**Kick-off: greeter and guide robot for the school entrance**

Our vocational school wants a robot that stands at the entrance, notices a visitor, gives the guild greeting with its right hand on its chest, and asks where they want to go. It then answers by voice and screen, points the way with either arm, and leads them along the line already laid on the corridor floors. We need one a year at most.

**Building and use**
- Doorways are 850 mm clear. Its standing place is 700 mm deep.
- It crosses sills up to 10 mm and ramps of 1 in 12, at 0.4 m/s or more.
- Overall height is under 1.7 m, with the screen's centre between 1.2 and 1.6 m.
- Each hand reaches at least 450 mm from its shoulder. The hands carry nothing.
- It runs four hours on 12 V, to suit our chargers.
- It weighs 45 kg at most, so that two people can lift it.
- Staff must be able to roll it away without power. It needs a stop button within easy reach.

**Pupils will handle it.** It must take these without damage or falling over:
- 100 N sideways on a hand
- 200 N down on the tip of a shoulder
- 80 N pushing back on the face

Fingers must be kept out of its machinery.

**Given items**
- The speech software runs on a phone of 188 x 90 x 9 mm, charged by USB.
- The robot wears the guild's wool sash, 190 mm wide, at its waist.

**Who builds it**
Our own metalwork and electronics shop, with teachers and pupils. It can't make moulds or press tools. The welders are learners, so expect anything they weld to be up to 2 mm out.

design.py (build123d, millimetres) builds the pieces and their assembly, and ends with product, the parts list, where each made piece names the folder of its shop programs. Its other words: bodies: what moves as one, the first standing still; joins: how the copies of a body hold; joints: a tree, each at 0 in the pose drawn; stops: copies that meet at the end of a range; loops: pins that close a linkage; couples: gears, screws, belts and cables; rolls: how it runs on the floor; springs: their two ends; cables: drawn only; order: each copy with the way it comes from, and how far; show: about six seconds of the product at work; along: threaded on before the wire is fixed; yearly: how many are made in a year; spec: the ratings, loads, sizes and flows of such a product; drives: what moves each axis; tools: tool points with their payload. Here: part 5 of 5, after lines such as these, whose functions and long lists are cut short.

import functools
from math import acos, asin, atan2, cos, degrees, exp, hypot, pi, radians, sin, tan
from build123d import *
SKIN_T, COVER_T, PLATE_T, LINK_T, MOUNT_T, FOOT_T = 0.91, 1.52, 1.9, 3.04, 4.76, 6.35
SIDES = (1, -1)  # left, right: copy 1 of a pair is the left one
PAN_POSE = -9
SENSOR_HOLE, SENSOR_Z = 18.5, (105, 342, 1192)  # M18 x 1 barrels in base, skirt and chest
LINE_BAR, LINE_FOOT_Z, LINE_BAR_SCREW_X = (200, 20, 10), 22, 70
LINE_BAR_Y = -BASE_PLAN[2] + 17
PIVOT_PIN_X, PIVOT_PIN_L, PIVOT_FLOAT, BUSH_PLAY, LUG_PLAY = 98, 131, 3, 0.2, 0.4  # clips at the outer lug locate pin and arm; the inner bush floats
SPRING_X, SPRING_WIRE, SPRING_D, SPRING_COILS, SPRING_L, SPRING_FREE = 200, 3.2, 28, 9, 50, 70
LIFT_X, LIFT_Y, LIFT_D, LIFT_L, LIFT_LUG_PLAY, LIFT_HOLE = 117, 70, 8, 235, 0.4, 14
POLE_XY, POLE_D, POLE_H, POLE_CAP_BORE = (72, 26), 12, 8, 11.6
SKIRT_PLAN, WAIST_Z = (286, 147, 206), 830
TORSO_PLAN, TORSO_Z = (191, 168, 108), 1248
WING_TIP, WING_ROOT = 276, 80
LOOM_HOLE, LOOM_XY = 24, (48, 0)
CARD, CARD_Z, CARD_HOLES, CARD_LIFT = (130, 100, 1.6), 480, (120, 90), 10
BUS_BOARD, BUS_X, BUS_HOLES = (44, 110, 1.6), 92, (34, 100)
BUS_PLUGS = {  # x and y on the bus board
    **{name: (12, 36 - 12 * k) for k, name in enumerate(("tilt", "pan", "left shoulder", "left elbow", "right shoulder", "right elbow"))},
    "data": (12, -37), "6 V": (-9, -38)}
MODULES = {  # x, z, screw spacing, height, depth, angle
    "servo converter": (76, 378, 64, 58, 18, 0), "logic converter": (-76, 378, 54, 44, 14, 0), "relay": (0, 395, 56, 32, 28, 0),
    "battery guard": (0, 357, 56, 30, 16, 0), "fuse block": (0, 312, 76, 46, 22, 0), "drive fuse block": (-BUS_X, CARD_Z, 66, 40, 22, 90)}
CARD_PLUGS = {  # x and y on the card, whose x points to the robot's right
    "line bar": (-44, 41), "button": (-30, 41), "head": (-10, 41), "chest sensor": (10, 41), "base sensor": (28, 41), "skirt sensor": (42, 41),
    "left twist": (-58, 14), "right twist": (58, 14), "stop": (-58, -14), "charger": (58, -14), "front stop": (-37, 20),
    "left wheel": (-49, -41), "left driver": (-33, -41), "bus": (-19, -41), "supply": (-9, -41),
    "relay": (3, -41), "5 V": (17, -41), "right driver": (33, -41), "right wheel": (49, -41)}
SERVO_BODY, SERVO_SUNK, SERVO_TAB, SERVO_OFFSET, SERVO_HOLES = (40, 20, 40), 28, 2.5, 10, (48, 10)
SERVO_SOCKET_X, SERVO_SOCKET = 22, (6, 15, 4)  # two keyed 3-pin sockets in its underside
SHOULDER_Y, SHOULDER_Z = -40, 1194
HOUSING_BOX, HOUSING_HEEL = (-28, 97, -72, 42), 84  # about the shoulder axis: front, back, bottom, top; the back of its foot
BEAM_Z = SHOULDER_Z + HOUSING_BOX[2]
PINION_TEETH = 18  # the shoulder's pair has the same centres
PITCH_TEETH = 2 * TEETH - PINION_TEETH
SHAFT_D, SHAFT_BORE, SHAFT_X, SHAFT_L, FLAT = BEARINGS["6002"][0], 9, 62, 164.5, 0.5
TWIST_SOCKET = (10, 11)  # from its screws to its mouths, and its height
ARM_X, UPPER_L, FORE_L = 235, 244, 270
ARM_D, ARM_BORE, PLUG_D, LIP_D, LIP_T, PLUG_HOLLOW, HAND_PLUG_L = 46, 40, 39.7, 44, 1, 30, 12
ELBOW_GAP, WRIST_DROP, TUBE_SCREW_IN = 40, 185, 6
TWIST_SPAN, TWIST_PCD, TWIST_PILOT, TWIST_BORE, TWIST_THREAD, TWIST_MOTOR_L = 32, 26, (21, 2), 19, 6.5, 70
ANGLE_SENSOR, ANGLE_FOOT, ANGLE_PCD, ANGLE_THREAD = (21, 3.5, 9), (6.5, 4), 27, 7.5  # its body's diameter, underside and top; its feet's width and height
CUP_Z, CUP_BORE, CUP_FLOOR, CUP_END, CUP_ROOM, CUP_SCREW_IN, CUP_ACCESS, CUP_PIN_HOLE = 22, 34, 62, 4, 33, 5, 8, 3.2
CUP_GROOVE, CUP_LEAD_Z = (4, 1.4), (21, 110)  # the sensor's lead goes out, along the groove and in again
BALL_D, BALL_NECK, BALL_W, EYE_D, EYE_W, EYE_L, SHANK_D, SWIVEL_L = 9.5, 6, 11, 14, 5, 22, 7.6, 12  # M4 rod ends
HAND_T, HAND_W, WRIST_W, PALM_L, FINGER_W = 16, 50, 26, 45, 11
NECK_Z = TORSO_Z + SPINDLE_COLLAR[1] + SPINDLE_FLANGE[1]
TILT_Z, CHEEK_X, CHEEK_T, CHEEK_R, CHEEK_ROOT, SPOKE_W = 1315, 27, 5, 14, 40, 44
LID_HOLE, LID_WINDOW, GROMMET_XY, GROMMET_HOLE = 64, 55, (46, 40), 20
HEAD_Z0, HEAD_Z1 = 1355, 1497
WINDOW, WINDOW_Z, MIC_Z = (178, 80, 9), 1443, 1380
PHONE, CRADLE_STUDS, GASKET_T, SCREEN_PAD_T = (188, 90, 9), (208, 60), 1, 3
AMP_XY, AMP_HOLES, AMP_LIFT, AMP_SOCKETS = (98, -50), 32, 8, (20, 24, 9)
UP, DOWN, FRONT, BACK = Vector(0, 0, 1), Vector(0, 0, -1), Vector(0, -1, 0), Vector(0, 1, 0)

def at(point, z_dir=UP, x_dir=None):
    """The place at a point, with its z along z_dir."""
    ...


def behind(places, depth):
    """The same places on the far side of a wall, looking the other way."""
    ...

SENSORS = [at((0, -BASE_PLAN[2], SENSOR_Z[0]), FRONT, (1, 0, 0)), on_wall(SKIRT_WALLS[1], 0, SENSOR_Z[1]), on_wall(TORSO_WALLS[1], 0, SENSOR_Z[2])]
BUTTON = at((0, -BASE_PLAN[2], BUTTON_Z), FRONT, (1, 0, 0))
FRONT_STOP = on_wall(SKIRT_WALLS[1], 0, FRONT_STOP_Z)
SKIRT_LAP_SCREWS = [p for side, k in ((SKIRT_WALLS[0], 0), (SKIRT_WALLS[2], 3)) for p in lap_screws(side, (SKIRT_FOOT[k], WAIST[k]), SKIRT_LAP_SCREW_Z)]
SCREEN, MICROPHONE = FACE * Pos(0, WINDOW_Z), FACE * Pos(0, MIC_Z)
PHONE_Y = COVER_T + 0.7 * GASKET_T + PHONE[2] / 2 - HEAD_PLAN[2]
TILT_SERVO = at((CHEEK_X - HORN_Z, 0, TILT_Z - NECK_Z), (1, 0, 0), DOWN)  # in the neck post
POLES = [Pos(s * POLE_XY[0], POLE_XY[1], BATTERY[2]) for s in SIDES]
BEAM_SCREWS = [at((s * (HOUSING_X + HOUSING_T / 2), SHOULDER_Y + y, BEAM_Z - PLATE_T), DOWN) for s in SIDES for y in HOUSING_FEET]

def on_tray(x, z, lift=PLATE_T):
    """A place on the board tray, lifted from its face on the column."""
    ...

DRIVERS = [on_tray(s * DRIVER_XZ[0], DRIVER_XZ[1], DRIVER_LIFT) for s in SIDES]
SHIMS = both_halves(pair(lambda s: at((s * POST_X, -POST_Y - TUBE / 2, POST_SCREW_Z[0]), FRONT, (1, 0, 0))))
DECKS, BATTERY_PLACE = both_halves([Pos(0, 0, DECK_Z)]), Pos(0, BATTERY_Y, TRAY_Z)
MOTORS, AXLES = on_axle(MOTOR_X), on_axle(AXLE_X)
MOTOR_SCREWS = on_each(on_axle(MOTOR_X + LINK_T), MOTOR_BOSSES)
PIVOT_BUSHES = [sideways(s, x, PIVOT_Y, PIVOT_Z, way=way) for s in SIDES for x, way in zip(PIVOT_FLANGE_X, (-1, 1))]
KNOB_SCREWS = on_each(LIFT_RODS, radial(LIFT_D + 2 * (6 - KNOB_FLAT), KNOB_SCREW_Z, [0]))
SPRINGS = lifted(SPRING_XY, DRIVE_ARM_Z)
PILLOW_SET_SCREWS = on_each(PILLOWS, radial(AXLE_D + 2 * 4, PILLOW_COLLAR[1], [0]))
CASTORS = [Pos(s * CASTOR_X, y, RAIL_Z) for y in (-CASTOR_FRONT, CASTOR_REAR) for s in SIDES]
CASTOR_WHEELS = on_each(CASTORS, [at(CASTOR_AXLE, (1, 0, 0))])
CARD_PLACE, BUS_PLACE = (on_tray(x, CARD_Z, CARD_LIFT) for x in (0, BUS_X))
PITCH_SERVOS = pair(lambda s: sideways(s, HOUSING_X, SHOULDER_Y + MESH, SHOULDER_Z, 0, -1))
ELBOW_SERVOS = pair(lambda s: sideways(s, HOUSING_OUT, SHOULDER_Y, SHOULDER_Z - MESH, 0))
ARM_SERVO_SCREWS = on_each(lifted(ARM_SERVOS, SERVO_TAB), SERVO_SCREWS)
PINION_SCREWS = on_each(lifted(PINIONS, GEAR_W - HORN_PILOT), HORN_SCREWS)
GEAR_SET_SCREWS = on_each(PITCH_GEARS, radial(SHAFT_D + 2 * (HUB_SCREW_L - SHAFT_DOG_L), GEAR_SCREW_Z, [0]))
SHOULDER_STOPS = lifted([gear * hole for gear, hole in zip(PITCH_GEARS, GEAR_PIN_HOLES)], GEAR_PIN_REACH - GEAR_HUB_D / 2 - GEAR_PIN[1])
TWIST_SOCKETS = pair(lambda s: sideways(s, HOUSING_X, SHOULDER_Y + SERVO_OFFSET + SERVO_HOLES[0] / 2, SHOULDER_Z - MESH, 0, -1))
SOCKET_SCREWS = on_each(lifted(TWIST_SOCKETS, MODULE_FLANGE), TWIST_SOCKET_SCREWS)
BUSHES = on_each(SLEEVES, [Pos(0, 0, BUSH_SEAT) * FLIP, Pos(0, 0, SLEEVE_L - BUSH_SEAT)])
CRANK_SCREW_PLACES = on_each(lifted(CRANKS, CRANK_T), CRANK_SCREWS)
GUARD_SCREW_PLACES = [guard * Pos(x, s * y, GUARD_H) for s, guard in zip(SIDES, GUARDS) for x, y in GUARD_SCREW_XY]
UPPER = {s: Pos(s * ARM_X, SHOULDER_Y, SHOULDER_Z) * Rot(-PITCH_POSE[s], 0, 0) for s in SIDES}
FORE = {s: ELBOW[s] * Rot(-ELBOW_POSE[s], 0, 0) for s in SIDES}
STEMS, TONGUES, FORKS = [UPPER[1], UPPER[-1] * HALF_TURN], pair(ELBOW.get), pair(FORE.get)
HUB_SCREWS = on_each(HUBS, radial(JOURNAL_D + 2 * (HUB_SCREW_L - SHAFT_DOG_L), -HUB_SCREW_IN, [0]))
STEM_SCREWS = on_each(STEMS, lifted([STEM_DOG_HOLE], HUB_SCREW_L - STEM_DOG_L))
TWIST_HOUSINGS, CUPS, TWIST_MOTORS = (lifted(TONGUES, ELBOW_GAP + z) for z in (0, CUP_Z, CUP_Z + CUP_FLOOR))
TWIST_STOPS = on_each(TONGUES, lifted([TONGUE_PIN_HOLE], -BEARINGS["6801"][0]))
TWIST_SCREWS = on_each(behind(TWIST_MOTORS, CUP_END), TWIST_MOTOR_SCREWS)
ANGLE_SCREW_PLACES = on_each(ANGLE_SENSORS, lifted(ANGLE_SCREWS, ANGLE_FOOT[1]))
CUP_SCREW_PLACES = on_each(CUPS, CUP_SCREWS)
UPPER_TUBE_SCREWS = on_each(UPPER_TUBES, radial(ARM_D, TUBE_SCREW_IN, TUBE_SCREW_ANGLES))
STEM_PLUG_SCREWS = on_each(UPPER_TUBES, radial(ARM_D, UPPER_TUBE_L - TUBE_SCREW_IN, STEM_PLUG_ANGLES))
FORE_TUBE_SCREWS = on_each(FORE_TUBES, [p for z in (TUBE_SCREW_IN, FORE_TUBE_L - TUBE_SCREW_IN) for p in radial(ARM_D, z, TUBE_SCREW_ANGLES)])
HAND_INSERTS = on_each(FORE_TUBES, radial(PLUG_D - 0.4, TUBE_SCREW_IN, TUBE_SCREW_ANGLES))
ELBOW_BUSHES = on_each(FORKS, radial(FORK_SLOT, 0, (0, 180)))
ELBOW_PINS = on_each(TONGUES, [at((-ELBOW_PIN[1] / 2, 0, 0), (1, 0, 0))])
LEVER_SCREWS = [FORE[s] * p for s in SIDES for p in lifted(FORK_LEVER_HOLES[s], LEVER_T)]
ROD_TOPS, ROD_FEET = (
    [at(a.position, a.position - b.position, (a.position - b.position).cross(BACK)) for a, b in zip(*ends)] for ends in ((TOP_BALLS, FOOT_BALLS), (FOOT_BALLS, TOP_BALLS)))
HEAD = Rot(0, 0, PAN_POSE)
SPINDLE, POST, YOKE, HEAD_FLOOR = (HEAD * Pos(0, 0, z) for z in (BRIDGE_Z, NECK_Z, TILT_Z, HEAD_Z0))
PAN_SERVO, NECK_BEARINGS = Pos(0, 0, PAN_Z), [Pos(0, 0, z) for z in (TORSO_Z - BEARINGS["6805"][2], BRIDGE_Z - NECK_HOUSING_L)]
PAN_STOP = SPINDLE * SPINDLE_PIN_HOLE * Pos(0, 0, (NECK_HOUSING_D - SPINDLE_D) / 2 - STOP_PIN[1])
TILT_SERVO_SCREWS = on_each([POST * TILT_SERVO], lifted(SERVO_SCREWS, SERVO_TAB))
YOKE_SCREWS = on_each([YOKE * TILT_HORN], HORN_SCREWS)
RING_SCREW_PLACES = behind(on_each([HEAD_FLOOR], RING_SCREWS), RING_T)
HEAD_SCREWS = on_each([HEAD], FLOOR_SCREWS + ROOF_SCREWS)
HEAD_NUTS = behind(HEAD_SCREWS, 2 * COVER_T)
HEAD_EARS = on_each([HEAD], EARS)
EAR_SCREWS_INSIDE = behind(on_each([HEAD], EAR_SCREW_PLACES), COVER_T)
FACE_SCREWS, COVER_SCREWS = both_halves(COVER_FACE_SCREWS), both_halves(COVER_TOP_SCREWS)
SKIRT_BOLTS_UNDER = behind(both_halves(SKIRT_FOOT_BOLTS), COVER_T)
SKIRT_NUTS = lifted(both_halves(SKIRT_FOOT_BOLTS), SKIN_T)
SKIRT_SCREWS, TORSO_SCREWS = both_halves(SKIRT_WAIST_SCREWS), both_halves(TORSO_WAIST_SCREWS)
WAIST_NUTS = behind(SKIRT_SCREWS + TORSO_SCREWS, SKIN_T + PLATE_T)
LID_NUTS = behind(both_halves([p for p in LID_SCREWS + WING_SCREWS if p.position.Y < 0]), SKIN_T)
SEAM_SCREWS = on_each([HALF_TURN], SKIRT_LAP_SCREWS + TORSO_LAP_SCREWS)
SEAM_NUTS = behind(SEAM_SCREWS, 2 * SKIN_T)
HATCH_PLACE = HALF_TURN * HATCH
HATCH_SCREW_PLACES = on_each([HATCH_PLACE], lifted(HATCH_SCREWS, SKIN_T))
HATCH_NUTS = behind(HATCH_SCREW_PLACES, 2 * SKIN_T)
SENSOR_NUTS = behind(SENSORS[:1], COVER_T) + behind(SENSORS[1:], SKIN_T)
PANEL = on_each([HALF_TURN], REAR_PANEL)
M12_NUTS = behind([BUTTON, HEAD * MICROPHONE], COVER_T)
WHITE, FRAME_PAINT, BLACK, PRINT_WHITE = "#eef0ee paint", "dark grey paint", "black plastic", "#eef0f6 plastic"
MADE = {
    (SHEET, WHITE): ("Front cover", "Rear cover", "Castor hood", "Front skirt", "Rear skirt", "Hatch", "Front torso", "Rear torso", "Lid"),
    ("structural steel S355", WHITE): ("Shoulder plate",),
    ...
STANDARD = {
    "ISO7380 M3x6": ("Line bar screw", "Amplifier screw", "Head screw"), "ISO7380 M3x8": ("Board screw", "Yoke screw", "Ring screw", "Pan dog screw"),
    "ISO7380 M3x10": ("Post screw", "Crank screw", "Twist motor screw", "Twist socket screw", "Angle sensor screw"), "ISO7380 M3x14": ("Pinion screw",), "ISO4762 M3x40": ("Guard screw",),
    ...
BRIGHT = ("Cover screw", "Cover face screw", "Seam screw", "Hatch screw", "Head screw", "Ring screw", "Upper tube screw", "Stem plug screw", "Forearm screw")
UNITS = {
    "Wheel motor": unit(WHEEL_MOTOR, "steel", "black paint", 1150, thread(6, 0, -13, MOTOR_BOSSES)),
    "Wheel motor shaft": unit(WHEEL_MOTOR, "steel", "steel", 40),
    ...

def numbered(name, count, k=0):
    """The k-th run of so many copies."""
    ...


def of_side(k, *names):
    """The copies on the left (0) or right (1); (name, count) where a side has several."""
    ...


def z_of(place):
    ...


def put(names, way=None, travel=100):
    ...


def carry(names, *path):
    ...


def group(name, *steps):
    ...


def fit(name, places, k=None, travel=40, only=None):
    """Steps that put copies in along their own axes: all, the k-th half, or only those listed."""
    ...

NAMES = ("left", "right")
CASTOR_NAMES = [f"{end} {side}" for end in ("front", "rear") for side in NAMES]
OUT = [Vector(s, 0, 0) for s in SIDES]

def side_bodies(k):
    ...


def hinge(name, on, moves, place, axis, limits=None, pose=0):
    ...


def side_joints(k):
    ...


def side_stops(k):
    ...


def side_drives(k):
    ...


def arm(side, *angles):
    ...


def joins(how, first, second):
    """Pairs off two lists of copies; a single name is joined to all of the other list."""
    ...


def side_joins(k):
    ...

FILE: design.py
def wheel_steps(k):
    out, side = OUT[k], NAMES[k]
    return [
        group(f"{side} lift", put(of_side(k, "Lift rod")), put(of_side(k, "Lift crank"), FRONT, 20), put(of_side(k, "Lift pin"), FRONT, 20)),
        carry(f"@{side} lift", FRONT * (LIFT_L - 5), UP * 120), put(of_side(k, "Lift clip"), UP, 20),
        group(f"{side} axle", put(of_side(k, "Axle")), put(of_side(2 * k, "Pillow block", "Pillow bearing"), -out, 60), put(of_side(2 * k + 1, "Pillow block", "Pillow bearing"), out, 60),
              *fit("Pillow set screw", PILLOW_SET_SCREWS, k), put(of_side(k, "Coupling key", "Wheel key"), UP, 30),
              put(of_side(k, "Wheel"), out, 40), put(of_side(k, "Wheel washer"), out, 20), put(of_side(k, "Wheel screw"), out, 30)),
        group(f"{side} drive", put(f"{side.capitalize()} drive arm-1"), *fit("Pivot bush", behind(PIVOT_BUSHES, 0), k, 15),
              put(of_side(k, "Wheel motor", "Wheel motor shaft"), -out, 40), *fit("Motor screw", MOTOR_SCREWS, k, 20), put(of_side(k, "Coupling"), out, 130), put(f"@{side} axle", out, 110),
              put(numbered("Pillow bolt", 4, k), UP, 30), put(numbered("Pillow nut", 4, k), DOWN, 20)),
        carry(f"@{side} drive", UP * 45, out * -40, UP * 200),
        put(of_side(k, "Pivot pin"), out, PIVOT_PIN_L + 5), put(numbered("Pivot clip", 3, k), FRONT, 25),
        put(of_side(k, "Drive spring"), UP, 20), put(of_side(k, "Spring post"), UP, 90), put(of_side(k, "Spring post bolt"), DOWN, 45),
    ]


def shoulder_steps(k):
    out, side = OUT[k], NAMES[k]
    return [
        group(f"{side} sleeve", put(of_side(k, "Elbow sleeve")), *fit("Sleeve bush", BUSHES, k)),
        group(f"{side} pitch gear", put(of_side(k, "Pitch gear")), *fit("Shoulder stop pin", SHOULDER_STOPS, k)),
        group(f"{side} cartridge", put(of_side(k, "Bearing cartridge")),
              put(of_side(2 * k, "Shoulder bearing", "Shoulder bearing ring"), -out, 20), put(of_side(2 * k + 1, "Shoulder bearing", "Shoulder bearing ring"), out, 20)),
        group(f"{side} shoulder unit", put(of_side(k, "Shoulder housing")),
              put(f"@{side} cartridge", -out, 40), put(of_side(k, "Twist socket"), -out, 30), *fit("Twist socket screw", SOCKET_SCREWS, k),
              put(of_side(2 * k, "Arm servo", "Arm servo horn"), -out, 50), put(of_side(2 * k + 1, "Arm servo", "Arm servo horn"), out, 50), *fit("Arm servo screw", ARM_SERVO_SCREWS, k),
              put(of_side(k, "Shoulder shaft"), out, 90), put(f"@{side} pitch gear", -out, 40), *fit("Gear set screw", GEAR_SET_SCREWS, k),
              put(of_side(k, "Pitch pinion"), -out, 40), put(of_side(k, "Pinion"), out, 100), *fit("Pinion screw", PINION_SCREWS, k, 100), put(f"@{side} sleeve", out, 120),
              put(f"{side.capitalize()} gear guard-1", out, 120), *fit("Guard screw", GUARD_SCREW_PLACES, k, 110), put(of_side(k, "Crank"), out, 50), *fit("Crank screw", CRANK_SCREW_PLACES, k),
              put(of_side(k, "Stop bar"), out, 120), put(of_side(k, "Stop bar screw"), -out, 70),
              *[put(of_side(k, name), out, 60) for name in ("Arm stop", "Arm stop washer", "Arm stop screw")]),
        put(f"@{side} shoulder unit", UP, 60),
        *fit("Beam screw", BEAM_SCREWS, k),
    ]


def arm_steps(k):
    out, side, up, fore_up, rod_up = OUT[k], NAMES[k], z_of(STEMS[k]), z_of(FORKS[k]), z_of(ROD_TOPS[k])
    hand = f"{side.capitalize()} hand-1"
    return [
        group(f"{side} hand", put(hand), *fit("Hand insert", HAND_INSERTS, k, 20)),
        group(f"{side} forearm", put(of_side(k, "Elbow fork")), *fit("Elbow bush", ELBOW_BUSHES, k, 20),
              put(of_side(k, "Forearm tube"), -fore_up, 60), put(f"@{side} hand", -fore_up, 30), *fit("Forearm screw", FORE_TUBE_SCREWS, k)),
        group(f"{side} twist drive", put(of_side(k, "Motor cup")), put(of_side(k, "Twist motor", "Twist motor shaft"), up, 120), *fit("Twist motor screw", TWIST_SCREWS, k, 70),
              put(of_side(k, "Slip coupling"), -up, 60)),
        group(f"{side} arm", put(of_side(k, "Twist housing")),
              put(of_side(2 * k, "Twist bearing", "Twist bearing ring"), -up, 20), put(of_side(2 * k + 1, "Twist bearing", "Twist bearing ring"), up, 20),
              put(of_side(k, "Elbow tongue"), -up, 60), put(of_side(k, "Tongue circlip"), up, 25), *fit("Twist stop pin", TWIST_STOPS, k),
              put(of_side(k, "Angle sensor", "Angle sensor rotor"), up, 30), *fit("Angle sensor screw", ANGLE_SCREW_PLACES, k),
              put(f"@{side} twist drive", up, 45), *fit("Cup screw", CUP_SCREW_PLACES, k),
              put(of_side(k, "Upper tube"), up, 180), put(of_side(k, "Stem"), up, 40), *fit("Upper tube screw", UPPER_TUBE_SCREWS, k), *fit("Stem plug screw", STEM_PLUG_SCREWS, k),
              put(of_side(k, "Hub"), up, 45), *fit("Stem screw", STEM_SCREWS, k),
              put(f"@{side} forearm", -fore_up, 40), *fit("Elbow pin", ELBOW_PINS, k), put(of_side(k, "Elbow lever"), -out, 30), *fit("Lever screw", LEVER_SCREWS, k)),
        group(f"{side} rod", put(of_side(k, "Push rod")), put(of_side(2 * k, "Rod nut"), rod_up, 20), put(of_side(2 * k + 1, "Rod nut"), -rod_up, 20),
              put(of_side(k, "Top eye", "Top ball"), rod_up, 20), put(of_side(k, "Rod swivel", "Foot eye", "Foot ball"), -rod_up, 20)),
        put(f"@{side} rod", FRONT, 200),
        put(of_side(k, "Top ball screw"), out, 70),
        put(f"@{side} arm", out, 80),
        *fit("Hub screw", HUB_SCREWS, k),
        put(of_side(k, "Lever spacer"), FRONT, 200), put(of_side(k, "Foot ball screw"), -out, 50),
    ]


def screwed_in(name, place, nut, nut_place):
    return [put(name, z_of(place), 60), put(nut, z_of(nut_place), 50)]


SKIRT_SEAM, TORSO_SEAM = range(len(SKIRT_LAP_SCREWS)), range(len(SKIRT_LAP_SCREWS), len(SEAM_SCREWS))
HEAD_BACK, HEAD_LEFT = z_of(HEAD * at((0, 0, 0), BACK)), z_of(POST * TILT_SERVO)
ORDER = [
    put("Floor tray-1"), put(numbered("Cross tube", 4), UP), put(numbered("Spring post sleeve", 2) + numbered("Foot sleeve", 4), UP, 30),

    put(numbered("Side rail", 2), UP), put(numbered("Post", 4), UP, 150), put(of_side(0, ("Castor plate", 4), ("Pivot lug", 4), ("Lift lug", 4)), UP, 150),
    put(numbered("Deck", 2), UP), put(numbered("Deck nut", 12), DOWN, 10), *fit("Cover shim", SHIMS, travel=20),
    *wheel_steps(0), *wheel_steps(1),
    *[put(of_side(n, "Castor stem", "Castor fork", "Castor wheel"), DOWN, 60) for n in range(4)],
    carry(numbered("Castor nut", 2), UP * 30, FRONT * 80), put(numbered("Castor nut", 2, 1), UP, 30),  # the front nuts come in under the decks
    group("seat", put("Torso seat-1"), *fit("Waist nut", WAIST_NUTS, 1, 10)),
    group("column", put("Column-1"), put("@seat", UP, 400), put("Column foot-1", DOWN), put("Shoulder beam-1", UP),
          put(numbered("Waist grommet", 2) + numbered("Beam grommet", 2), UP, 30)),
    put("@column", UP, 200), put(numbered("Foot bolt", 4), UP, 60), put(numbered("Foot nut", 4), DOWN, 20),
    *[step for k, (end, way) in enumerate((("front", FRONT), ("rear", BACK))) for step in (
        group(f"{end} hanger", put(of_side(k, "Skirt hanger")), *fit("Waist nut", WAIST_NUTS[:8], k, 10), put(numbered("Hanger nut", 2, k), DOWN, 10)), put(f"@{end} hanger", way, 120))],
    put(numbered("Hanger washer", 4), UP, 20), put(numbered("Hanger bolt", 4), UP, 30),  # they are tightened once the skirt is on
    put(numbered("Strap rod", 2), UP, 30), put(numbered("Strap nut", 2), UP, 200), put(numbered("Strap nut", 2, 1), DOWN, 20),
    carry("Battery-1", UP * 120, BACK * 200), put("Battery pad-1", UP, 30), put("Battery strap-1", UP, 30), put(numbered("Strap nut", 2, 2) + numbered("Pole cap", 2), UP, 30),
    group("boards", put("Board tray-1"), put(numbered("Card standoff", 8) + numbered("Driver standoff", 8) + numbered("Module nut", 12), FRONT, 40),
          put(["Control card-1", "Bus board-1", *numbered("Motor driver", 2), "Servo converter-1", "Logic converter-1", "Relay-1", "Battery guard-1", "Fuse block-1", "Drive fuse block-1"], BACK, 60),
          put(numbered("Board screw", 16) + numbered("Module screw", 12), BACK, 60)),
    put("@boards", BACK, 200), put(numbered("Tray screw", 4), BACK, 120),
    *shoulder_steps(0), *shoulder_steps(1), *arm_steps(0), *arm_steps(1),
    group("pan servo", put("Pan bracket-1"), put(of_side(0, "Neck servo", "Neck servo horn"), UP, 60), put(numbered("Pan servo screw", 4), UP, 60),
          put("Pan dog-1", UP, 40), put(numbered("Pan dog screw", 2), UP, 40)),
    # A tube through the bridge's bore backs the upper inner ring while the spindle goes in. The lower bearing follows, pushed on both rings, with the anvil on the spindle's flange.
    group("neck drive", put("Neck bridge-1"), put(of_side(0, "Neck bearing", "Neck bearing ring"), UP, 20), put("Neck spindle-1", UP, 60),
          put("Neck housing-1", DOWN, 45), put(numbered("Neck housing screw", 4), DOWN, 40), put(of_side(1, "Neck bearing", "Neck bearing ring"), DOWN, 20),
          put("Spindle circlip-1", DOWN, 20), put("Pan stop pin-1", z_of(PAN_STOP), 40), put("@pan servo", DOWN, 60), put(numbered("Pan bracket screw", 4), DOWN, 60)),
    put("@neck drive", UP, 100), put(numbered("Bridge screw", 4), UP, 40),
    group("line sensor", put("Line bracket-1"), put("Line sensor bar-1", DOWN, 20), put(numbered("Line bar screw", 2), UP, 50)),
    group("front skirt", put("Front skirt-1"), *fit("Seam nut", SEAM_NUTS, only=SKIRT_SEAM, travel=10)),
    group("rear skirt", put("Rear skirt-1"), *fit("Hatch nut", HATCH_NUTS, travel=10)),
    group("front shell", put("Front cover-1"), put("@line sensor", BACK, 60), put(numbered("Line bracket screw", 2), FRONT, 20), put(numbered("Line bracket nut", 2), BACK, 20),
          *screwed_in("Optical sensor-1", SENSORS[0], "Sensor nut-1", SENSOR_NUTS[0]), *screwed_in("Start button-1", BUTTON, "Small panel nut-1", M12_NUTS[0]),
          put("@front skirt", UP, 30), *fit("Skirt bolt", SKIRT_BOLTS_UNDER, 0), *fit("Skirt nut", SKIRT_NUTS, 0, 12), *screwed_in("Optical sensor-2", SENSORS[1], "Sensor nut-2", SENSOR_NUTS[1]),
          *screwed_in("Stop button-2", FRONT_STOP, "Large panel nut-3", behind([FRONT_STOP], 0)[0])),
    carry("@front shell", FRONT * 50, UP * 4, FRONT * 350), *fit("Cover face screw", FACE_SCREWS, 0), *fit("Cover screw", COVER_SCREWS, 0), *fit("Skirt screw", SKIRT_SCREWS, 0, 15),
    group("rear shell", put("Rear cover-1"), put(numbered("Castor hood", 2), BACK, 30), put("@rear skirt", UP, 30), *fit("Skirt bolt", SKIRT_BOLTS_UNDER, 1), *fit("Skirt nut", SKIRT_NUTS, 1, 12),
          *fit("Stop button", PANEL[:1], travel=60), *fit("Main switch", PANEL[1:2], travel=60), *fit("Charge socket", PANEL[2:]),
          *fit("Large panel nut", behind(PANEL[:2], 0), travel=50), *fit("Socket nut", behind(PANEL[2:], 0))),
    carry("@rear shell", BACK * 50, UP * 4, BACK * 350), *fit("Cover face screw", FACE_SCREWS, 1), *fit("Cover screw", COVER_SCREWS, 1), *fit("Skirt screw", SKIRT_SCREWS, 1, 15),
    put(numbered("Lift knob", 2), BACK, 30), *fit("Knob screw", KNOB_SCREWS),
    put("Hatch-1", z_of(HATCH_PLACE), 20), *fit("Hatch screw", HATCH_SCREW_PLACES, travel=15),
    group("back", put("Rear torso-1"), *fit("Lid nut", LID_NUTS, 1, 10)),
    group("chest", put("Front torso-1"), *fit("Lid nut", LID_NUTS, 0, 10), *fit("Seam nut", SEAM_NUTS, only=TORSO_SEAM, travel=10),
          *screwed_in("Optical sensor-3", SENSORS[2], "Sensor nut-3", SENSOR_NUTS[2])),
    put("@chest", FRONT, 320), put("@back", BACK, 320), *fit("Torso screw", TORSO_SCREWS, travel=15), *fit("Seam screw", SEAM_SCREWS, travel=15),
    put("Lid-1", UP, 40), put("Lid grommet-1", UP, 20), put(numbered("Shoulder plate", 2), UP, 20), put(of_side(0, ("Lid screw", 4), ("Shoulder plate screw", 4), ("Lid bridge screw", 2)), UP, 30),
    group("neck", put("Neck post-1"), put("Idler insert-1", -HEAD_LEFT, 20), put(of_side(1, "Neck servo", "Neck servo horn"), HEAD_LEFT, 60), *fit("Tilt servo screw", TILT_SERVO_SCREWS)),
    put("@neck", UP, 20), put(numbered("Post screw", 4), UP, 100),
    *[group(f"{NAMES[k]} ear", put(of_side(k, "Ear")), *fit("Speaker", HEAD_EARS, k), *fit("Ear ring", HEAD_EARS, k)) for k in range(2)],
    group("cradle", put("Screen cradle-1"), put("Screen pad-1", -HEAD_BACK, 30)),
    group("face", put("Head front-1"), put(numbered("Cradle stud", 4), -HEAD_BACK, 30), put(numbered("Head nut", 2), UP, 20),
          *[put(f"@{NAMES[k]} ear", z_of(HEAD_EARS[k]), 20) for k in range(2)], *fit("Ear screw", EAR_SCREWS_INSIDE, travel=20),
          *screwed_in("Microphone-1", HEAD * MICROPHONE, "Small panel nut-2", M12_NUTS[1]),
          *[put(name, HEAD_BACK, 200) for name in ("Screen gasket-1", "Phone-1", "@cradle", numbered("Cradle nut", 4))]),
    group("head back", put("Head back-1"), *fit("Head nut", HEAD_NUTS, only=range(2, 6), travel=20)),
    group("head", put("Head floor-1"), put(numbered("Floor nut", 4), UP, 20), put(numbered("Amplifier standoff", 4), DOWN, 20),
          put(["Amplifier-1", "USB hub-1"], UP, 20), put(numbered("Amplifier screw", 4), UP, 20),
          put("Neck yoke-1", DOWN, 20), *fit("Ring screw", RING_SCREW_PLACES), put("@face", UP, 40), put("@head back", HEAD_BACK, 120), *fit("Head screw", HEAD_SCREWS)),
    put("@head", UP, 60), *fit("Yoke screw", YOKE_SCREWS), put("Idler screw-1", -HEAD_LEFT, 40),
    {"put": ["Sash-1"], "in_place": "wound"},
]

RED, BLACK_LEAD, GREY = "red rubber", "black rubber", "grey rubber"


def rounded(body, corners, radius):
    """Points and directions along straight runs with rounded corners."""
    corners = [Vector(c.position if isinstance(c, Location) else c) for c in corners]
    ways = [(b - a).normalized() for a, b in zip(corners, corners[1:])]
    points = [[body, corners[0], ways[0]]]
    for corner, u, v in zip(corners[1:], ways, ways[1:]):
        reach = radius * tan(radians(u.get_angle(v)) / 2) + 0.5
        points += [[body, corner - u * reach, u], [body, corner + v * reach, v]]
    return points + [[body, corners[-1], ways[-1]]]


def cable(d, finish, **runs):
    """One run of corners for each body that holds the cable; between two runs it hangs free."""
    return {"d": d, "finish": finish, "through": [p for body, corners in runs.items() for p in rounded(body.replace("_", " "), corners, 3.3 * d)]}


def stub(place, start, end, x=0, y=0):
    return [place * Pos(x, y, start), place * Pos(x, y, end)]


def rise(terminal, y):
    """From a terminal on the board tray straight back to y."""
    return [terminal, Vector(terminal.X, y, terminal.Z)]


def jumper(d, finish, a, b, y):
    return cable(d, finish, frame=rise(a, y) + rise(b, y)[::-1])


def plug(name):
    return (CARD_PLACE * Pos(*CARD_PLUGS[name], CARD[2])).position


def bus_plug(name):
    return (BUS_PLACE * Pos(*BUS_PLUGS[name], BUS_BOARD[2])).position


def terminal(name, dx, dz):
    x, z, _, _, deep, _ = MODULES[name]
    return on_tray(x + dx, z + dz, PLATE_T + deep).position


def loom(s, place, top):
    """Up beside the column, in one of six places round the grommets in the waist and the shoulder beam."""
    off = Vector(5, 0).rotate(Axis.Z, 60 * place)
    return [(s * (LOOM_XY[0] + off.X), off.Y, z) for z in (WAIST_Z - 70, top)]


def from_card(name, y=55, z=600):
    return [*rise(plug(name), y), (plug(name).X, y, z)]


def to_front(name, z):
    """Over the tray's top edge, and on to this height in front of the column."""
    x = plug(name).X
    return [*from_card(name, z=580), (x, -36, 580), (x, -36, z)]


def from_panel(k, dx, length, y):
    return stub(PANEL[k], -length, y - PANEL[k].position.Y, dx)


def down_to(route, end):
    return [*route, *rise(end, route[-1].position.Y - (route[-1].position.Z - end.Z) / 100)[::-1]]


def from_bus(name):
    """The lower a plug, the further out its lead rises."""
    start, y = bus_plug(name), 50 + 4 * list(BUS_PLUGS).index(name)
    return [*rise(start, y), (start.X, y, 600), *([(-LOOM_XY[0], y - 14, 680)] if name.startswith("right") else [])]


def side_cables(k):
    side, s, driver, motor = NAMES[k], SIDES[k], DRIVERS[k], MOTORS[k]
    power_in, power_out, signals = ((driver * Pos(*p)).position for p in ((s * 8, -19, 13.6), (-s * 8, -19, 13.6), (0, 19, 10.6)))
    power, hall = ((motor * Pos(x, 45, -26)).position for x in (-13, -24))
    elbow, shoulder = ((servo * Pos(SERVO_SOCKET_X, 0, -SERVO_SUNK)).position for servo in (ELBOW_SERVOS[k], PITCH_SERVOS[k]))
    loom_side, arm_side = ((TWIST_SOCKETS[k] * Pos(TWIST_SOCKET[0], 0, TWIST_SOCKET[1])).position + UP * dz for dz in (-4, 4))
    low, back = BEAM_Z + 18, SHOULDER_Y + HOUSING_BOX[1] + 10
    groove, cap = (PLUG_D - CUP_GROOVE[1]) / 2, CUP_FLOOR + TWIST_MOTOR_L
    return [
        jumper(6, RED, terminal("drive fuse block", -s * 8, -18), power_in, 96 + 7 * k),
        cable(6, BLACK_LEAD, frame=[*rise(power_out, 88), (power_out.X, 88, 235), (power.X, 50, 235)], **{f"{side}_drive": [power + UP * 40, power]}),
        jumper(3.5, GREY, plug(f"{side} driver"), signals, 76),
        cable(3, GREY, frame=[*rise(plug(f"{side} wheel"), 66), (s * 50, 66, 243), (hall.X, 40, 243)], **{f"{side}_drive": [hall + UP * 40, hall]}),
        cable(3, RED, frame=[*from_bus(f"{side} elbow"), *loom(s, 5, elbow.Z), (s * 70, elbow.Y, elbow.Z), elbow]),
        cable(3, RED, frame=[*from_bus(f"{side} shoulder"), *loom(s, 1, low), (s * 70, back, low), (s * 150, back, low), (s * 150, back, SHOULDER_Z), (s * 150, shoulder.Y, SHOULDER_Z), shoulder]),
        cable(3, BLACK_LEAD, frame=[*from_card(f"{side} twist"), *loom(s, 0, loom_side.Z), (s * 75, loom_side.Y, loom_side.Z), loom_side]),
        cable(3, BLACK_LEAD, frame=[arm_side, (s * 76, arm_side.Y, arm_side.Z), (s * 40, SHOULDER_Y, 1170), (s * 40, SHOULDER_Y, SHOULDER_Z), (s * (SHAFT_X + 10), SHOULDER_Y, SHOULDER_Z)],
              **{f"{side}_upper_arm": [UPPER[s] * Pos(-s * 30, 0, 0), UPPER[s] * Pos(s, 0, 0), TWIST_MOTORS[k] * Pos(1, 0, TWIST_MOTOR_L)]}),
        cable(0.9, GREY, **{f"{side}_upper_arm": [CUPS[k] * Pos(0, -r, z) for r, z in (
            (ANGLE_SENSOR[0] / 2, CUP_LEAD_Z[0]), (groove, CUP_LEAD_Z[0]), (groove, CUP_LEAD_Z[1] - 3.5), (14.5, CUP_LEAD_Z[1] + 3.5), (14.5, cap + 3.5), (7, cap + 3.5), (7, cap))]}),
    ]


def in_head(*corners):
    return [HEAD * Pos(c) for c in corners]


def to_module(s, dx, dy, z):
    """Down to the amplifier (1) or the USB hub (-1)."""
    return in_head(*[(s * AMP_XY[0] + dx, AMP_XY[1] + dy, level) for level in (z, HEAD_Z0 + AMP_LIFT + AMP_SOCKETS[2])])


def through_lid(dx):
    return [(GROMMET_XY[0] + dx, GROMMET_XY[1], z) for z in (1186, TORSO_Z + 15)]


PHONE_SOCKET = (-PHONE[0] / 2, PHONE_Y, WINDOW_Z)
PAN_SOCKET, TILT_SOCKET = (servo * Pos(SERVO_SOCKET_X, 0, -SERVO_SUNK) for servo in (PAN_SERVO, POST * TILT_SERVO))

# Rails. A lead has both poles unless it is called a single. All peaks together take 35 A from the battery.
#   battery  12 V 18 Ah, 6 mm2 singles to the fuse block: 40 A main fuse to the main switch, 5 A to the charge socket
#   12 V     behind the 50 A main switch and the 50 A battery guard, which cuts off at 11 V: 6 mm2 to the relay; 5 A fuse to the logic converter, 3 A and 0.75 mm2 to a VH plug on the control card
#   drives   12 V 30 A peak behind the relay, 6 mm2 to the drive fuse block: a 15 A fuse and 1.5 mm2 each to the two H-bridges and the servo converter (10 A peak each)
#   twist    12 V 1.6 A on the card, behind the second contacts of both stop buttons and of the holding relay
#   servos   6 V 20 A from the servo converter, 4 mm2 soldered to an XT60 plug on the bus board: a 3 A resettable fuse, a VH plug and a 0.33 mm2 three-core lead for each of the six servos; data from the card
#   5 V      5 A from the logic converter, 0.75 mm2 to an XT30 plug on the card, and through a 3 A fuse, a VH plug and 0.5 mm2 to the head; the card's own regulator gives 1 A to its controller and the sensors
# Plugs: JST VH takes 0.33 to 0.83 mm2 and 7 A, XT30 up to 1.5 mm2 and 15 A, XT60 up to 4 mm2 and 30 A. All other leads of the boards carry under 2 A, and are 0.25 mm2:
#   in Micro-Fit for start button, stop buttons and relay coil, else in JST XH, which takes up to 0.33 mm2. Plugs of one series and pole count have one pin-out, so a swapped lead does no harm.
# Stop: the start button pulls in the card's holding relay, which then feeds itself and the relay's coil through the first contacts of both stop buttons, in series. Either button drops both, and so does
#   the charger's plug, which links the socket's third pole to minus. Only the start button brings them back. The controller reads the coil's voltage: without it, it clears its commands,
#   and below 11.6 V it takes the robot home.
# Wheel motors, 10 A peak each: a BTS7960 H-bridge and a 1.5 mm2 lead each; their Hall sensors (5 V, open collector) go to the card. The worms hold the wheels, so no brakes; the lifts free the robot without power.
# Shoulder, elbow, pan and tilt servos, 3 A peak each, with their encoders: one lead each from the bus board.
# Twist motors, limited to 0.8 A each: a DRV8871 each on the card and a five-core lead to the twist socket. The arm's own lead runs through stem and shaft with its 7 mm plug.
# Angle sensors: each reads its tongue behind the slip coupling, so a slip loses no position and nothing is homed. Its three cores join the motor's two at the end cap, and go to an analogue input of the card.
# Three optical sensors and the line sensor bar: one lead each to an input of the card.
# Phone, microphone and speakers: the head lead brings 5 V and the card's serial line to the amplifier module, which passes 5 V on to the USB hub; the phone is the hub's host, and charges through it.
# The leads of each shell unplug at the shell, by hand through the hatch. Those to the head and the wheel motors have 40 mm of slack. Plugs and cable ties are not drawn
CABLES = [
    *[cable(5, finish, frame=[*stub(BATTERY_PLACE * pole, POLE_H, 42), *rise(terminal("fuse block", s * 26, -20), 110)[::-1]])
      for s, pole, finish in zip(SIDES, POLES, (RED, BLACK_LEAD))],
    cable(5, RED, frame=down_to(from_panel(1, -5, 38, 76), terminal("fuse block", 5, 20))),
    cable(5, RED, frame=down_to(from_panel(1, 5, 38, 76), terminal("battery guard", -5, 13))),
    jumper(5.5, RED, terminal("battery guard", 16, 10), terminal("fuse block", -5, 20), 64),
    cable(4, RED, frame=down_to(from_panel(2, -3, 16, 104), terminal("fuse block", 0, -20))),
    cable(2.5, GREY, frame=down_to(from_panel(2, 3, 16, 90), plug("charger"))),
    cable(4.5, GREY, frame=down_to(from_panel(0, 0, 38, 68), plug("stop"))),
    cable(4.5, GREY, frame=to_front("front stop", 640) + stub(FRONT_STOP, -70, -38)),
    jumper(3, GREY, plug("relay"), terminal("relay", 16, 10), 68),
    jumper(7, RED, terminal("fuse block", -15, 20), terminal("relay", 16, 2), 84),
    jumper(7, RED, terminal("relay", -16, 2), terminal("drive fuse block", 0, 20), 88),
    jumper(5, RED, terminal("drive fuse block", 12, 0), terminal("servo converter", -18, -25), 72),
    jumper(4, RED, terminal("fuse block", -26, 20), terminal("logic converter", 12, -19), 62),
    jumper(4, RED, terminal("fuse block", 22, 20), plug("supply"), 62),
    jumper(4, RED, terminal("logic converter", 12, 19), plug("5 V"), 56),
    jumper(6, RED, terminal("servo converter", 20, 15), bus_plug("6 V"), 64),
    jumper(3, GREY, plug("bus"), bus_plug("data"), 58),
    *side_cables(0), *side_cables(1),
    cable(3, RED, frame=[*from_bus("pan"), *loom(1, 3, BEAM_Z + 14), (SERVO_SOCKET_X, 0, BEAM_Z + 14), PAN_SOCKET]),
    cable(3, BLACK_LEAD, frame=[*from_bus("tilt"), *loom(1, 2, 1156), *through_lid(3), (GROMMET_XY[0] - 4, GROMMET_XY[1] + 14, TORSO_Z + 24)],
          neck=[POST * Pos(x, 26, TILT_Z - NECK_Z - SERVO_SOCKET_X) for x in (0, -23)] + [TILT_SOCKET * Pos(0, 0, -3.5)]),
    cable(3.5, BLACK_LEAD, frame=[*from_card("head"), *loom(1, 4, 1146), *through_lid(-3), (GROMMET_XY[0] + 4, GROMMET_XY[1] - 12, TORSO_Z + 24)],
          head=in_head((44, 14, HEAD_Z0 - 4), (44, 14, HEAD_Z0 + 45)) + to_module(1, -5, 7, HEAD_Z0 + 45)),
    cable(4, BLACK_LEAD, head=to_module(1, 5, -7, HEAD_Z0 + 66)[::-1] + to_module(-1, 5, 0, HEAD_Z0 + 66)),
    cable(3, BLACK_LEAD, head=in_head(PHONE_SOCKET, (-114, *PHONE_SOCKET[1:]), (-110, -70, WINDOW_Z - 10)) + to_module(-1, -5, -7, HEAD_Z0 + 45)),
    cable(2, GREY, head=stub(HEAD * MICROPHONE, -14, -34) + to_module(1, -5, -7, HEAD_Z0 + 34)),
    *[cable(1.5, finish, head=stub(ear, 1, -18, 2 * n) + to_module(1, s * 5 + n, 3.5 + s * 3.5, HEAD_Z0 + 55))
      for s, ear in zip(SIDES, HEAD_EARS) for n, finish in zip(SIDES, (RED, BLACK_LEAD))],
    cable(3.5, GREY, frame=[*from_card("chest sensor"), *loom(-1, 4, 1150), (-26, -38, 1184), *stub(SENSORS[2], -68, -42)]),
    cable(3.5, GREY, frame=to_front("skirt sensor", 380) + stub(SENSORS[1], -80, -42)),
    cable(3.5, GREY, frame=to_front("base sensor", SENSOR_Z[0]) + stub(SENSORS[0], -100, -42)),
    cable(3, GREY, frame=to_front("button", 90) + [(30, -200, 90), *stub(BUTTON, -50, -20)]),
    cable(3.5, GREY, frame=to_front("line bar", 90) + [(44, -235, 90), (44, -235, LINE_FOOT_Z - 3.5), (44, LINE_BAR_Y + LINE_BAR[1] / 2, LINE_FOOT_Z - 3.5)]),
]

product = {
    "name": "School greeter and guide robot",
    "yearly": 1,
    "pieces": {
        **{name: {"folder": name.lower().replace(" ", "_"), "material": material, "finish": finish} for (material, finish), names in MADE.items() for name in names},
        **{name: {"bought": standard, **({"finish": "zinc steel"} if name in BRIGHT else {})} for standard, names in STANDARD.items() for name in names},
        **UNITS,
        "Cradle stud": {"bought": "STUD M3x20", "finish": WHITE},  # flush heads, painted over
    },
    "bodies": {
        "frame": ["Floor tray-1"],
        **side_bodies(0), **side_bodies(1),
        **{f"{name} castor {part}": [f"Castor {part}-{n + 1}"] for n, name in enumerate(CASTOR_NAMES) for part in ("fork", "wheel")},
        "neck": ["Neck spindle-1", "Spindle circlip-1", "Pan stop pin-1", "Pan dog-1", "Neck servo horn-1", "Neck post-1", "Neck servo-2", "Idler insert-1", "Idler screw-1",
                 *of_side(0, ("Neck bearing ring", 2), ("Pan dog screw", 2), ("Post screw", 4), ("Tilt servo screw", 4))],
        "head": ["Neck servo horn-2", "Small panel nut-2",
                 *of_side(0, "Neck yoke", ("Yoke screw", 4), "Head floor", ("Floor nut", 4), ("Ring screw", 4), ("Amplifier standoff", 4), "Amplifier", "USB hub", ("Amplifier screw", 4), "Head front", "Head back",
                          ("Head nut", 6), ("Head screw", 6), ("Cradle stud", 4), "Screen gasket", "Phone", "Screen pad", "Screen cradle", ("Cradle nut", 4), "Microphone",
                          ("Ear", 2), ("Speaker", 2), ("Ear ring", 2), ("Ear screw", 8))],
    },
    # Welds are MIG fillets, stitched on sheet; weld nuts are projection welded. Screws in the drives, arms and neck that have no lock nut are set with thread locker.
    "joins": [
        *side_joins(0), *side_joins(1),
        *joins("weld", "Floor tray-1", numbered("Cross tube", 3)),
        *joins("weld", "Cross tube-2", numbered("Spring post sleeve", 2)),
        *joins("weld", "Front skirt-1", [f"Seam nut-{n + 1}" for n in SKIRT_SEAM]),
        *joins("weld", "Front torso-1", [f"Seam nut-{n + 1}" for n in TORSO_SEAM]),
        *joins("weld", "Rear skirt-1", numbered("Hatch nut", 6)),
        *joins("weld", "Rear cover-1", numbered("Castor hood", 2)),
        *joins("weld", numbered("Cross tube", 2) * 2, numbered("Foot sleeve", 4)),
        *joins("weld", "Column-1", ["Column foot-1", "Torso seat-1", "Shoulder beam-1"]),
        *joins("press", "Board tray-1", of_side(0, ("Card standoff", 8), ("Driver standoff", 8), ("Module nut", 12))),
        *joins("press", ["Neck bridge-1", "Neck housing-1"], numbered("Neck bearing", 2)),
        *joins("press", "Neck spindle-1", numbered("Neck bearing ring", 2)),  # a push fit, held between collar and circlip
        *joins("snap", "Spindle circlip-1", "Neck spindle-1"),
        *joins("press", "Neck spindle-1", "Pan stop pin-1"),
        *joins("press", "Neck post-1", "Idler insert-1"),  # melted in
        *joins("press", "Battery-1", numbered("Pole cap", 2)),  # stretched 3 % over the poles
        *joins("press", "Head floor-1", of_side(0, ("Floor nut", 4), ("Amplifier standoff", 4))),
        *joins("press", "Head front-1", of_side(0, ("Cradle stud", 4), ("Head nut", 2))),
        *joins("press", "Head back-1", numbered("Head nut", 6)[2:]),
        *joins("glue", "Battery pad-1", "Battery strap-1"),
        *joins("glue", "Screen pad-1", "Screen cradle-1"),
    ],
    "joints": [
        *side_joints(0), *side_joints(1),
        *[hinge(f"{name} swivel", "frame", f"{name} castor fork", place, UP) for name, place in zip(CASTOR_NAMES, CASTORS)],
        *[hinge(f"{name} castor", f"{name} castor fork", f"{name} castor wheel", place, (1, 0, 0)) for name, place in zip(CASTOR_NAMES, CASTOR_WHEELS)],
        hinge("neck pan", "frame", "neck", NECK_BEARINGS[0], UP, (-60, 60), PAN_POSE),
        hinge("neck tilt", "neck", "head", YOKE, HEAD_LEFT, (-20, 20)),
    ],
    "stops": [*side_stops(0), *side_stops(1)],
    "springs": [{"copy": f"Drive spring-{k + 1}", "from": [f"{side} drive", seat.position], "to": ["frame", seat.position + UP * SPRING_L]} for k, (side, seat) in enumerate(zip(NAMES, SPRINGS))],
    "loops": [
        {"between": [f"{side} rod", f"{side} rod foot"], "type": "ball", "at": (place * Pos(0, 0, z)).position, "axis": z_of(place)}
        for side, place in zip(NAMES, ROD_FEET) for z in (0, 5 - EYE_L)],
    "couples": [
        *[{"follows": f"{side} pitch pinion", "drive": f"{side} shoulder", "ratio": -PITCH_TEETH / PINION_TEETH, "between": of_side(k, "Pitch pinion", "Pitch gear")} for k, side in enumerate(NAMES)],
        *[{"follows": f"{side} elbow pinion", "drive": f"{side} crank", "ratio": -1, "between": of_side(k, "Pinion", "Elbow sleeve")} for k, side in enumerate(NAMES)],
    ],
    "drives": [
        *side_drives(0), *side_drives(1),
        {"joint": "neck pan", "by": of_side(0, "Neck servo", "Neck servo horn"), "rated": 1.4, "peak": 4.4, "speed": 60},
        {"joint": "neck tilt", "by": of_side(1, "Neck servo", "Neck servo horn"), "rated": 1.4, "peak": 4.4, "speed": 45},
    ],
    "tools": [{"on": f"{side.capitalize()} hand-1", "at": (FORE[s] * Pos(0, 0, -FORE_L)).position, "payload_kg": 0} for side, s in zip(NAMES, SIDES)],  # the hands only gesture
    "rolls": {"along": FRONT, "wheels": [*[[f"{side} wheel", f"Wheel-{k + 1}"] for k, side in enumerate(NAMES)],
                                         *[[f"{name} castor", f"Castor wheel-{n + 1}"] for n, name in enumerate(CASTOR_NAMES)]]},
    "cables": CABLES,
    "order": ORDER,
    "show": [
        {"move": {**arm("right", 24, 10, 100), "neck pan": -PAN_POSE}, "seconds": 1.3},
        {"move": {**arm("right", 22, 70, 108), "neck tilt": 18}, "seconds": 1},
        {"move": {**arm("right", 15, 5, 70), **arm("left", 55, -45, 30), "neck tilt": -5, "neck pan": 55}, "seconds": 1.3},
        {"move": {**arm("right", 0, 0, 0), **arm("left", 60, -30, 10), "neck tilt": 0, "roll": 400}, "seconds": 1.3},
        {"move": {**arm("right", 0, 0, 0), **arm("left", 0, 0, 0), "neck pan": 0, "roll": 900}, "seconds": 1.2},
    ],
    "spec": {
        "grams": 45000, "volts": 12, "run_hours": 4,
        "loads": [  # a pupil pulls a hand aside, leans on a shoulder, or pushes the head
            {"on": "Right hand-1", "newtons": 100, "way": OUT[1], "at": (FORE[-1] * Pos(0, 0, -WRIST_DROP - PALM_L / 2)).position},
            {"on": "Shoulder plate-1", "newtons": 200, "way": DOWN, "at": (WING_TIP - 20, 0, TORSO_Z + COVER_T + PLATE_T)},
            {"on": "Head front-1", "newtons": 80, "way": BACK}],
    },
}
